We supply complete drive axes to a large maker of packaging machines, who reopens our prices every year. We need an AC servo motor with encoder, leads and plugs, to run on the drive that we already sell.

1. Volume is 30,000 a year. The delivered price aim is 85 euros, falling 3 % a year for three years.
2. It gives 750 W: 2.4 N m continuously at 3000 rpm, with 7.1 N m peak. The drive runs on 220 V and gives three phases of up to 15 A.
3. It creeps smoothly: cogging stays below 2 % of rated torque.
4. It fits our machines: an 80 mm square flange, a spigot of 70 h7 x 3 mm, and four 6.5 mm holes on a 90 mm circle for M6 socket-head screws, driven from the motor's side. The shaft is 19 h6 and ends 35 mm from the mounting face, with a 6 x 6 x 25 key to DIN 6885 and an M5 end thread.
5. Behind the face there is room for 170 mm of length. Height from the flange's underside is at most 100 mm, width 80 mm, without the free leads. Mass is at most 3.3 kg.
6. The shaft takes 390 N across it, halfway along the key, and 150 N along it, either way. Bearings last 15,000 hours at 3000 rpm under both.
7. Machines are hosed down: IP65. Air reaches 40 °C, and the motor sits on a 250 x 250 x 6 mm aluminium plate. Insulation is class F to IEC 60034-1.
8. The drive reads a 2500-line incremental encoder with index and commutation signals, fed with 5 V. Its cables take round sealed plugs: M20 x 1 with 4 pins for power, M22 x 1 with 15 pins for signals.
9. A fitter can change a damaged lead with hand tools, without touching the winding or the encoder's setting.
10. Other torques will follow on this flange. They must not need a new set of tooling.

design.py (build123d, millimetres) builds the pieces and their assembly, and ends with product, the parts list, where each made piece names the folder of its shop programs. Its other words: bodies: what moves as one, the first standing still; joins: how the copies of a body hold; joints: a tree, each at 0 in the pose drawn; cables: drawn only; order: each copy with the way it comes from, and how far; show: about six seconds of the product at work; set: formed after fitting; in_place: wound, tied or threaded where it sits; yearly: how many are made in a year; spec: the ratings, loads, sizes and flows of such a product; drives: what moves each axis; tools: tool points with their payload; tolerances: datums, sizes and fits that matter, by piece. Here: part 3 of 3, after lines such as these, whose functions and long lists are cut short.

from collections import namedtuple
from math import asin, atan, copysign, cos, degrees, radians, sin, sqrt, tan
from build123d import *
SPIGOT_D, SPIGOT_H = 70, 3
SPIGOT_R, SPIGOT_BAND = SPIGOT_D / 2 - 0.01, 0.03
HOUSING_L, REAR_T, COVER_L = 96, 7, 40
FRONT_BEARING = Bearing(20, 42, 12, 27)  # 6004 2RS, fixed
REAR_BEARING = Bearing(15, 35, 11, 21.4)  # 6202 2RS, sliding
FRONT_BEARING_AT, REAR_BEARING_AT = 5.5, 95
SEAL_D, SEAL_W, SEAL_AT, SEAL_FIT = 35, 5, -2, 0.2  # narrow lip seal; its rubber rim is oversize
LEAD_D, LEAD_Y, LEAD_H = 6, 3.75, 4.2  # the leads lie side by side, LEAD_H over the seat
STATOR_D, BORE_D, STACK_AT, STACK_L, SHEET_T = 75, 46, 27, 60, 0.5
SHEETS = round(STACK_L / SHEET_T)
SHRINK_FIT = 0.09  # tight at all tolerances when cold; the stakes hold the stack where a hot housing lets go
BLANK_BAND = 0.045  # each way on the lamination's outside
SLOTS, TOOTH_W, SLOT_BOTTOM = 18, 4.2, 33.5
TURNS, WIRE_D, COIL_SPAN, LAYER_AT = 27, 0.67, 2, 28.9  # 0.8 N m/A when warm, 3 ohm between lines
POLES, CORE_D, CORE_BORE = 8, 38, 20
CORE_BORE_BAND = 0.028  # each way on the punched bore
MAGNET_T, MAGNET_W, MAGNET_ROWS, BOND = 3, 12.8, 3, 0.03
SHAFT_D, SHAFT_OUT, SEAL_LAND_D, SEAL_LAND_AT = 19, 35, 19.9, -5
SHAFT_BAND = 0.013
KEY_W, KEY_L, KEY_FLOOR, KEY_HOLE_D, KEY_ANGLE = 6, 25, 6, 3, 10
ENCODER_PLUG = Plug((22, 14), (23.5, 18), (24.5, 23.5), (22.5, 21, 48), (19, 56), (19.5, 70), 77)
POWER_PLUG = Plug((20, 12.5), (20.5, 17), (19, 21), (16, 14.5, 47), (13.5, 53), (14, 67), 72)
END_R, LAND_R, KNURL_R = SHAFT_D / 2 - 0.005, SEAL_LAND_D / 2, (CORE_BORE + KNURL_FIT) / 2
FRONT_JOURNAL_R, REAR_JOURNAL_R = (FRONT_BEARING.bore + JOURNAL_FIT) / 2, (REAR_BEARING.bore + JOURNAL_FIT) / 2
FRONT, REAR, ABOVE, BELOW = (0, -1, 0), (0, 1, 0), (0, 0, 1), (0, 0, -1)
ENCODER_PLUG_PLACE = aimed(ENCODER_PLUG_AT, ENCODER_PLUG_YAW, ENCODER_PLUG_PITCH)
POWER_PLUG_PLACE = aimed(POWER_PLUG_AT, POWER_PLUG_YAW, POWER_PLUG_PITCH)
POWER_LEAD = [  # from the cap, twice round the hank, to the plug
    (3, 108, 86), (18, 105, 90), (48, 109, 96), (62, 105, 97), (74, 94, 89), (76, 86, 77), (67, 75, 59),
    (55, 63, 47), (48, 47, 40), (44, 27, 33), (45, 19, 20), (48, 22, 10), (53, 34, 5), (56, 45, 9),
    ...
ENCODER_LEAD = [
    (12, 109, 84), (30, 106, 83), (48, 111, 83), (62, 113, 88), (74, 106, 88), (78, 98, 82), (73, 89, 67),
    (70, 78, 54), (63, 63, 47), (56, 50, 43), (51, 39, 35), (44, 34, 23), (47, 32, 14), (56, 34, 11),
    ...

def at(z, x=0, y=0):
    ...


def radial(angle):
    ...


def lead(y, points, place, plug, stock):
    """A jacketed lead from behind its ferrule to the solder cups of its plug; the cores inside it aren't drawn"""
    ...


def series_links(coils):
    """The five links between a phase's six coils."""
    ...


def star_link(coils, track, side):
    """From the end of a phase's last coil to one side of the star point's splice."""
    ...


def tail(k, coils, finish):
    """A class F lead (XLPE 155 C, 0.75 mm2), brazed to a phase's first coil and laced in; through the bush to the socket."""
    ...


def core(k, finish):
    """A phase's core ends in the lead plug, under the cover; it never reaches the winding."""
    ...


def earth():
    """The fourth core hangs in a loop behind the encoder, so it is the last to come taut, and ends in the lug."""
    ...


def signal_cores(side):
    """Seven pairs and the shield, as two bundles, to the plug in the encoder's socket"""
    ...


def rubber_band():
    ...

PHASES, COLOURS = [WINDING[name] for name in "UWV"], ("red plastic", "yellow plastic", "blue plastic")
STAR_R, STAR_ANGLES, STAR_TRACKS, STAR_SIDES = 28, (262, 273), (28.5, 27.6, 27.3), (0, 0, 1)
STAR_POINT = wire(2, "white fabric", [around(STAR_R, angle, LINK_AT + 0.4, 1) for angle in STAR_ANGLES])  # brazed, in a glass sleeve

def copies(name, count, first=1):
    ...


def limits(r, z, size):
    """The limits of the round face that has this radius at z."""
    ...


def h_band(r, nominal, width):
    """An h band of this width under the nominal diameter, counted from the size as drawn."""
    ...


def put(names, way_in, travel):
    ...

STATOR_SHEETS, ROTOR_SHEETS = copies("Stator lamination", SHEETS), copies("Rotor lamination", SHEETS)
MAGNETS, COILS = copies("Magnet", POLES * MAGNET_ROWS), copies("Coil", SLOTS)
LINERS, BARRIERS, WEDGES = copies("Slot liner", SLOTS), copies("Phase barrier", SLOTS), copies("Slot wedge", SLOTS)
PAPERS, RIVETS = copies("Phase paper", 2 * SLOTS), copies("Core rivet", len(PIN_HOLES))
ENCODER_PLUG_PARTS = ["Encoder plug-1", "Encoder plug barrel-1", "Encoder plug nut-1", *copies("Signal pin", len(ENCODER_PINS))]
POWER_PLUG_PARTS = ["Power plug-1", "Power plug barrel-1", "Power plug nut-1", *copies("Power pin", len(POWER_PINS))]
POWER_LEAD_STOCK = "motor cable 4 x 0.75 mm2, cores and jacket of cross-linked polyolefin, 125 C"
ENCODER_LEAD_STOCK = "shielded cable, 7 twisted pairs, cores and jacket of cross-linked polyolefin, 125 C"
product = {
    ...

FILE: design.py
    "tolerances": {
        "Shaft": {"features": [
            limits(END_R, -SHAFT_OUT / 2, h_band(END_R, SHAFT_D, SHAFT_BAND)),
            limits(LAND_R, SEAL_AT, "js8"),
            limits(FRONT_JOURNAL_R, FRONT_BEARING_AT + FRONT_BEARING.w / 2, "h5"),  # on the size as drawn: k5 in the bearing
            limits(REAR_JOURNAL_R, REAR_BEARING_AT + REAR_BEARING.w / 2, "h5"),
            limits(KNURL_R, STACK_AT + STACK_L / 2, "h6")]},
        "Rotor lamination": {"features": [limits(CORE_BORE / 2, SHEET_T / 2, [-CORE_BORE_BAND, CORE_BORE_BAND])]},
        "Stator lamination": {"features": [limits((STATOR_D + SHRINK_FIT) / 2, SHEET_T / 2, [-BLANK_BAND, BLANK_BAND])]},
        "Housing": {"features": [limits(STATOR_D / 2, HOUSING_L / 2, "JS7")]},
        "Front shield": {"features": [limits(SPIGOT_R, -SPIGOT_H / 2, h_band(SPIGOT_R, SPIGOT_D, SPIGOT_BAND))]},
    },
    "bodies": {
        "frame": ["Housing-1"],
        "rotor": ["Shaft-1", "Key-1", *ROTOR_SHEETS, "Balance ring-1", "Balance ring-2", *RIVETS, *MAGNETS, "Rotor band-1",
                  "Front bearing inner-1", "Rear bearing inner-1", "Shaft circlip-1", "Encoder hub-1", "Centre screw-1"],
    },
    "joins": [
        *[[a, b, "weld"] for a, b in zip(STATOR_SHEETS, STATOR_SHEETS[1:])],
        *[[sheet, "Housing-1", "press"] for sheet in STATOR_SHEETS],  # the housing is shrunk on at 150 C
        ["Housing-1", STATOR_SHEETS[-1], "stake"],
        # Dip varnish bonds coils and insulation to the whole stack, and the lacing ties all coils; one partner is named
        *[[liner, STATOR_SHEETS[0], "glue"] for liner in LINERS],
        *[[coil, liner, "glue"] for coil, liner in zip(COILS, LINERS[COIL_SPAN:] + LINERS)],
        *[[strip, coil, "glue"] for strips in (BARRIERS[COIL_SPAN:] + BARRIERS, WEDGES) for strip, coil in zip(strips, COILS)],
        *[[paper, coil, "glue"] for paper, coil in zip(PAPERS, 2 * COILS)],
        ["Lacing-1", COILS[0], "tie"], ["Link lacing-1", COILS[0], "tie"],
        ["End cap-1", "Lacing-1", "glue"], ["End cap-2", "Link lacing-1", "glue"],
        *[[rivet, ring, "stake"] for rivet in RIVETS for ring in ("Balance ring-1", "Balance ring-2")],
        *[[sheet, "Shaft-1", "press"] for sheet in ROTOR_SHEETS],
        # Each tile is bonded to all the laminations under it; the middle one is named
        *[[magnet, ROTOR_SHEETS[(k // POLES * 2 + 1) * SHEETS // (2 * MAGNET_ROWS)], "glue"] for k, magnet in enumerate(MAGNETS)],
        *[["Rotor band-1", magnet, "glue"] for magnet in MAGNETS],
        ["Key-1", "Shaft-1", "press"],
        ["Front bearing inner-1", "Shaft-1", "press"], ["Rear bearing inner-1", "Shaft-1", "press"],
        ["Front bearing outer-1", "Front shield-1", "glue"],  # anaerobic retaining compound, 175 C
        ["Bore circlip-1", "Front shield-1", "snap"], ["Shaft circlip-1", "Shaft-1", "snap"],
        ["Shaft seal-1", "Front shield-1", "press"],
        ["Encoder hub-1", "Shaft-1", "press"],  # a taper, drawn tight by the centre screw
        ["Wire bush-1", "Rear shield-1", "snap"],
        ["Lead plug-1", "Stator socket-1", "snap"], ["Signal plug-1", "Encoder board-1", "press"],
        ["Label-1", "Housing-1", "glue"], ["Warning sign-1", "Housing-1", "glue"],
        *[[contact, parts[0], "press"] for parts in (ENCODER_PLUG_PARTS, POWER_PLUG_PARTS) for contact in parts[3:]],
    ],
    "joints": [{"name": "shaft", "type": "hinge", "on": "frame", "moves": "rotor", "at": at(0), "axis": REAR}],
    # All coils drive all magnets; one of each is named
    "drives": [{"joint": "shaft", "by": ["Coil-1", "Magnet-1"], "rated": 2.4, "peak": 7.1, "speed": 18000, "brake": False}],
    "tools": [{"on": "Shaft-1", "at": at(KEY_L / 2 - SHAFT_OUT), "payload_kg": 39}],
    # Motor rail: three phases from the 220 V, 15 A drive in its cabinet, 3 A rated and 9 A peak, over pins 2, 3, 4 of the
    #   15 A power plug, 0.75 mm2 cores, the 12 A plug under the cover and class F tails to the coils: six in series a phase,
    #   as in WINDING, in star. Pin 1 is earth and ends at the lug on the rear shield.
    # Encoder rail: 5 V, 120 mA from the drive over pins 2 and 3 of the encoder plug; pins 4 to 15 return A, B, Z, U, V, W
    #   as differential pairs to the drive's encoder input; pin 1 is the shield.
    # No brake, fan or fuse in the motor: the drive stands behind a circuit breaker, and limits the winding's current and heat.
    # The machine's stop button opens the drive's enable and its mains contactor.
    "cables": [
        lead(LEAD_Y, POWER_LEAD, POWER_PLUG_PLACE, POWER_PLUG, POWER_LEAD_STOCK),
        lead(-LEAD_Y, ENCODER_LEAD, ENCODER_PLUG_PLACE, ENCODER_PLUG, ENCODER_LEAD_STOCK),
        *[core(k, colour) for k, colour in enumerate(COLOURS)],
        *[tail(k, coils, colour) for k, (coils, colour) in enumerate(zip(PHASES, COLOURS))],
        *[one for coils in PHASES for one in series_links(coils)],
        *map(star_link, PHASES, STAR_TRACKS, STAR_SIDES),
        STAR_POINT,
        earth(),
        signal_cores(-1), signal_cores(1),
        rubber_band(),
    ],
    "order": [
        {"group": "stator", "steps": [
            {"put": STATOR_SHEETS[:1]},
            *[put(sheet, REAR, 5) for sheet in STATOR_SHEETS[1:]],
            put(LINERS, REAR, 70),
            put(BARRIERS[:COIL_SPAN], REAR, 80),
            # Barrier and wedge are drawn in together with the coil that they cup; they are listed just before it
            *[step for k, coil in enumerate(COILS)
              for step in (put([*BARRIERS[k + COIL_SPAN:][:1], WEDGES[k]], REAR, 80), {"put": [coil], "in_place": "wound"})],
            put(PAPERS[:SLOTS], FRONT, 15),
            put(PAPERS[SLOTS:], REAR, 15),
            # Links, star point and tails are brazed, sleeved and laced in. The caps gauge the heads; then all is tested and dipped.
            {"put": ["Lacing-1", "Link lacing-1"], "in_place": "tied"},
            put("End cap-1", FRONT, 15),
            put("End cap-2", REAR, 15)]},
        # The sheets leave the die in line and go on a keyed mandrel as one weighed stack; here they are listed singly
        {"group": "rotor core", "steps": [
            {"put": ["Balance ring-1"]},
            *[put(sheet, REAR, 5) for sheet in ROTOR_SHEETS],
            put("Balance ring-2", REAR, 5),
            put(RIVETS, REAR, 70)]},

        {"group": "rotor", "steps": [
            {"put": ["Shaft-1"]},
            put("@rotor core", REAR, 105),
            *[put(magnet, radial(KEY_ANGLE + k * 360 / POLES), 10) for k, magnet in enumerate(MAGNETS)],
            {"put": ["Rotor band-1"], "in_place": "wound"},
            # Cured, magnetised, and balanced on its journals to G6.3 (19 g mm) by drilling the two rings
            put(["Rear bearing inner-1", "Rear bearing outer-1"], REAR, 35)]},
        {"group": "drive end", "steps": [
            {"put": ["Front shield-1"]},
            put(["Front bearing outer-1", "Front bearing inner-1"], REAR, 20),
            put("Bore circlip-1", REAR, 10),
            put("Front O-ring-1", REAR, 15),
            put("@rotor", REAR, 60),
            put("Shaft circlip-1", FRONT, 45),
            put(["Shaft seal-1", "Seal spring-1"], FRONT, 45)]},
        {"group": "rear end", "steps": [
            {"put": ["Rear shield-1"]},
            put("Wire bush-1", REAR, 12),
            put("Wave washer-1", FRONT, 20),
            put("Rear O-ring-1", FRONT, 15),
            put("Cover O-ring-1", REAR, 10)]},
        {"group": "encoder", "steps": [
            {"put": ["Encoder body-1", "Encoder hub-1", "Encoder board-1", "Encoder cap-1"]},
            put("Spring plate-1", FRONT, 10),
            put(copies("Encoder screw", 2), FRONT, 10)]},
        {"put": ["Housing-1"]},
        put("@stator", REAR, 90),
        put("@drive end", FRONT, 125),
        put(copies("Front screw", 4), FRONT, 25),
        put("@rear end", REAR, 40),  # over the three tails, whose crimped contacts pass the bush one by one
        put(copies("Rear screw", 4), REAR, 30),
        put("Stator socket-1", REAR, 20),  # the contacts click into it
        put("Socket screw-1", REAR, 40),
        # Phasing: 2 A DC from U to V locks the rotor. The encoder goes on with its hub's slot at the cap's notch, within 10 degrees,
        # and the centre screw draws the taper tight. The body is then turned in the feet's slots to the edge of U, and screwed down.
        put("@encoder", REAR, 20),
        put("Centre screw-1", REAR, 30),
        put(copies("Plate screw", 2), REAR, 40),
        # The leads come as a finished harness, with grommet, ferrules and all plugs on. Its inner ends are fed through gasket and
        # cover, and connected with the cover held aside; the jackets are drawn back as the cover goes on.
        put("Toothed washer-1", REAR, 35),
        put("Earth lug-1", REAR, 35),
        put("Earth screw-1", REAR, 40),
        put("Lead plug-1", REAR, 15),
        put("Signal plug-1", ABOVE, 15),
        put("Encoder cover-1", REAR, 35),
        put(copies("Cover screw", 4), REAR, 50),
        put("Cap gasket-1", ABOVE, 10),
        put("Grommet-1", ABOVE, 10),
        put(copies("Ferrule", 2), ABOVE, 10),
        put("Cable cap-1", ABOVE, 15),
        put(copies("Cap screw", 4), ABOVE, 20),
        put("Key-1", radial(90 + KEY_ANGLE), 10),
        put("Label-1", ABOVE, 5),
        put("Warning sign-1", ABOVE, 5),
        put(POWER_PLUG_PARTS, ABOVE, 100),
        put(ENCODER_PLUG_PARTS, ABOVE, 100),
    ],
    "show": [
        {"move": {"shaft": 90}, "seconds": 0.7},
        {"move": {"shaft": 270}, "seconds": 0.9},
        {"move": {"shaft": -180}, "seconds": 1.4},
        {"move": {"shaft": 1080}, "seconds": 3, "steady": True},
    ],
    "spec": {
        "grams": 2900, "volts": 220, "watts": 750, "ip": 65,
        "loads": [{"joint": "shaft", "newton_metres": 7.1},
                  {"on": "Shaft-1", "newtons": 390, "way": BELOW, "at": at(KEY_L / 2 - SHAFT_OUT)},
                  {"on": "Shaft-1", "newtons": 150, "way": REAR, "at": at(-SHAFT_OUT)}],
        "mates": [["Front shield-1", "PCD 90"], ["Shaft-1", "M5"]],
    },
}
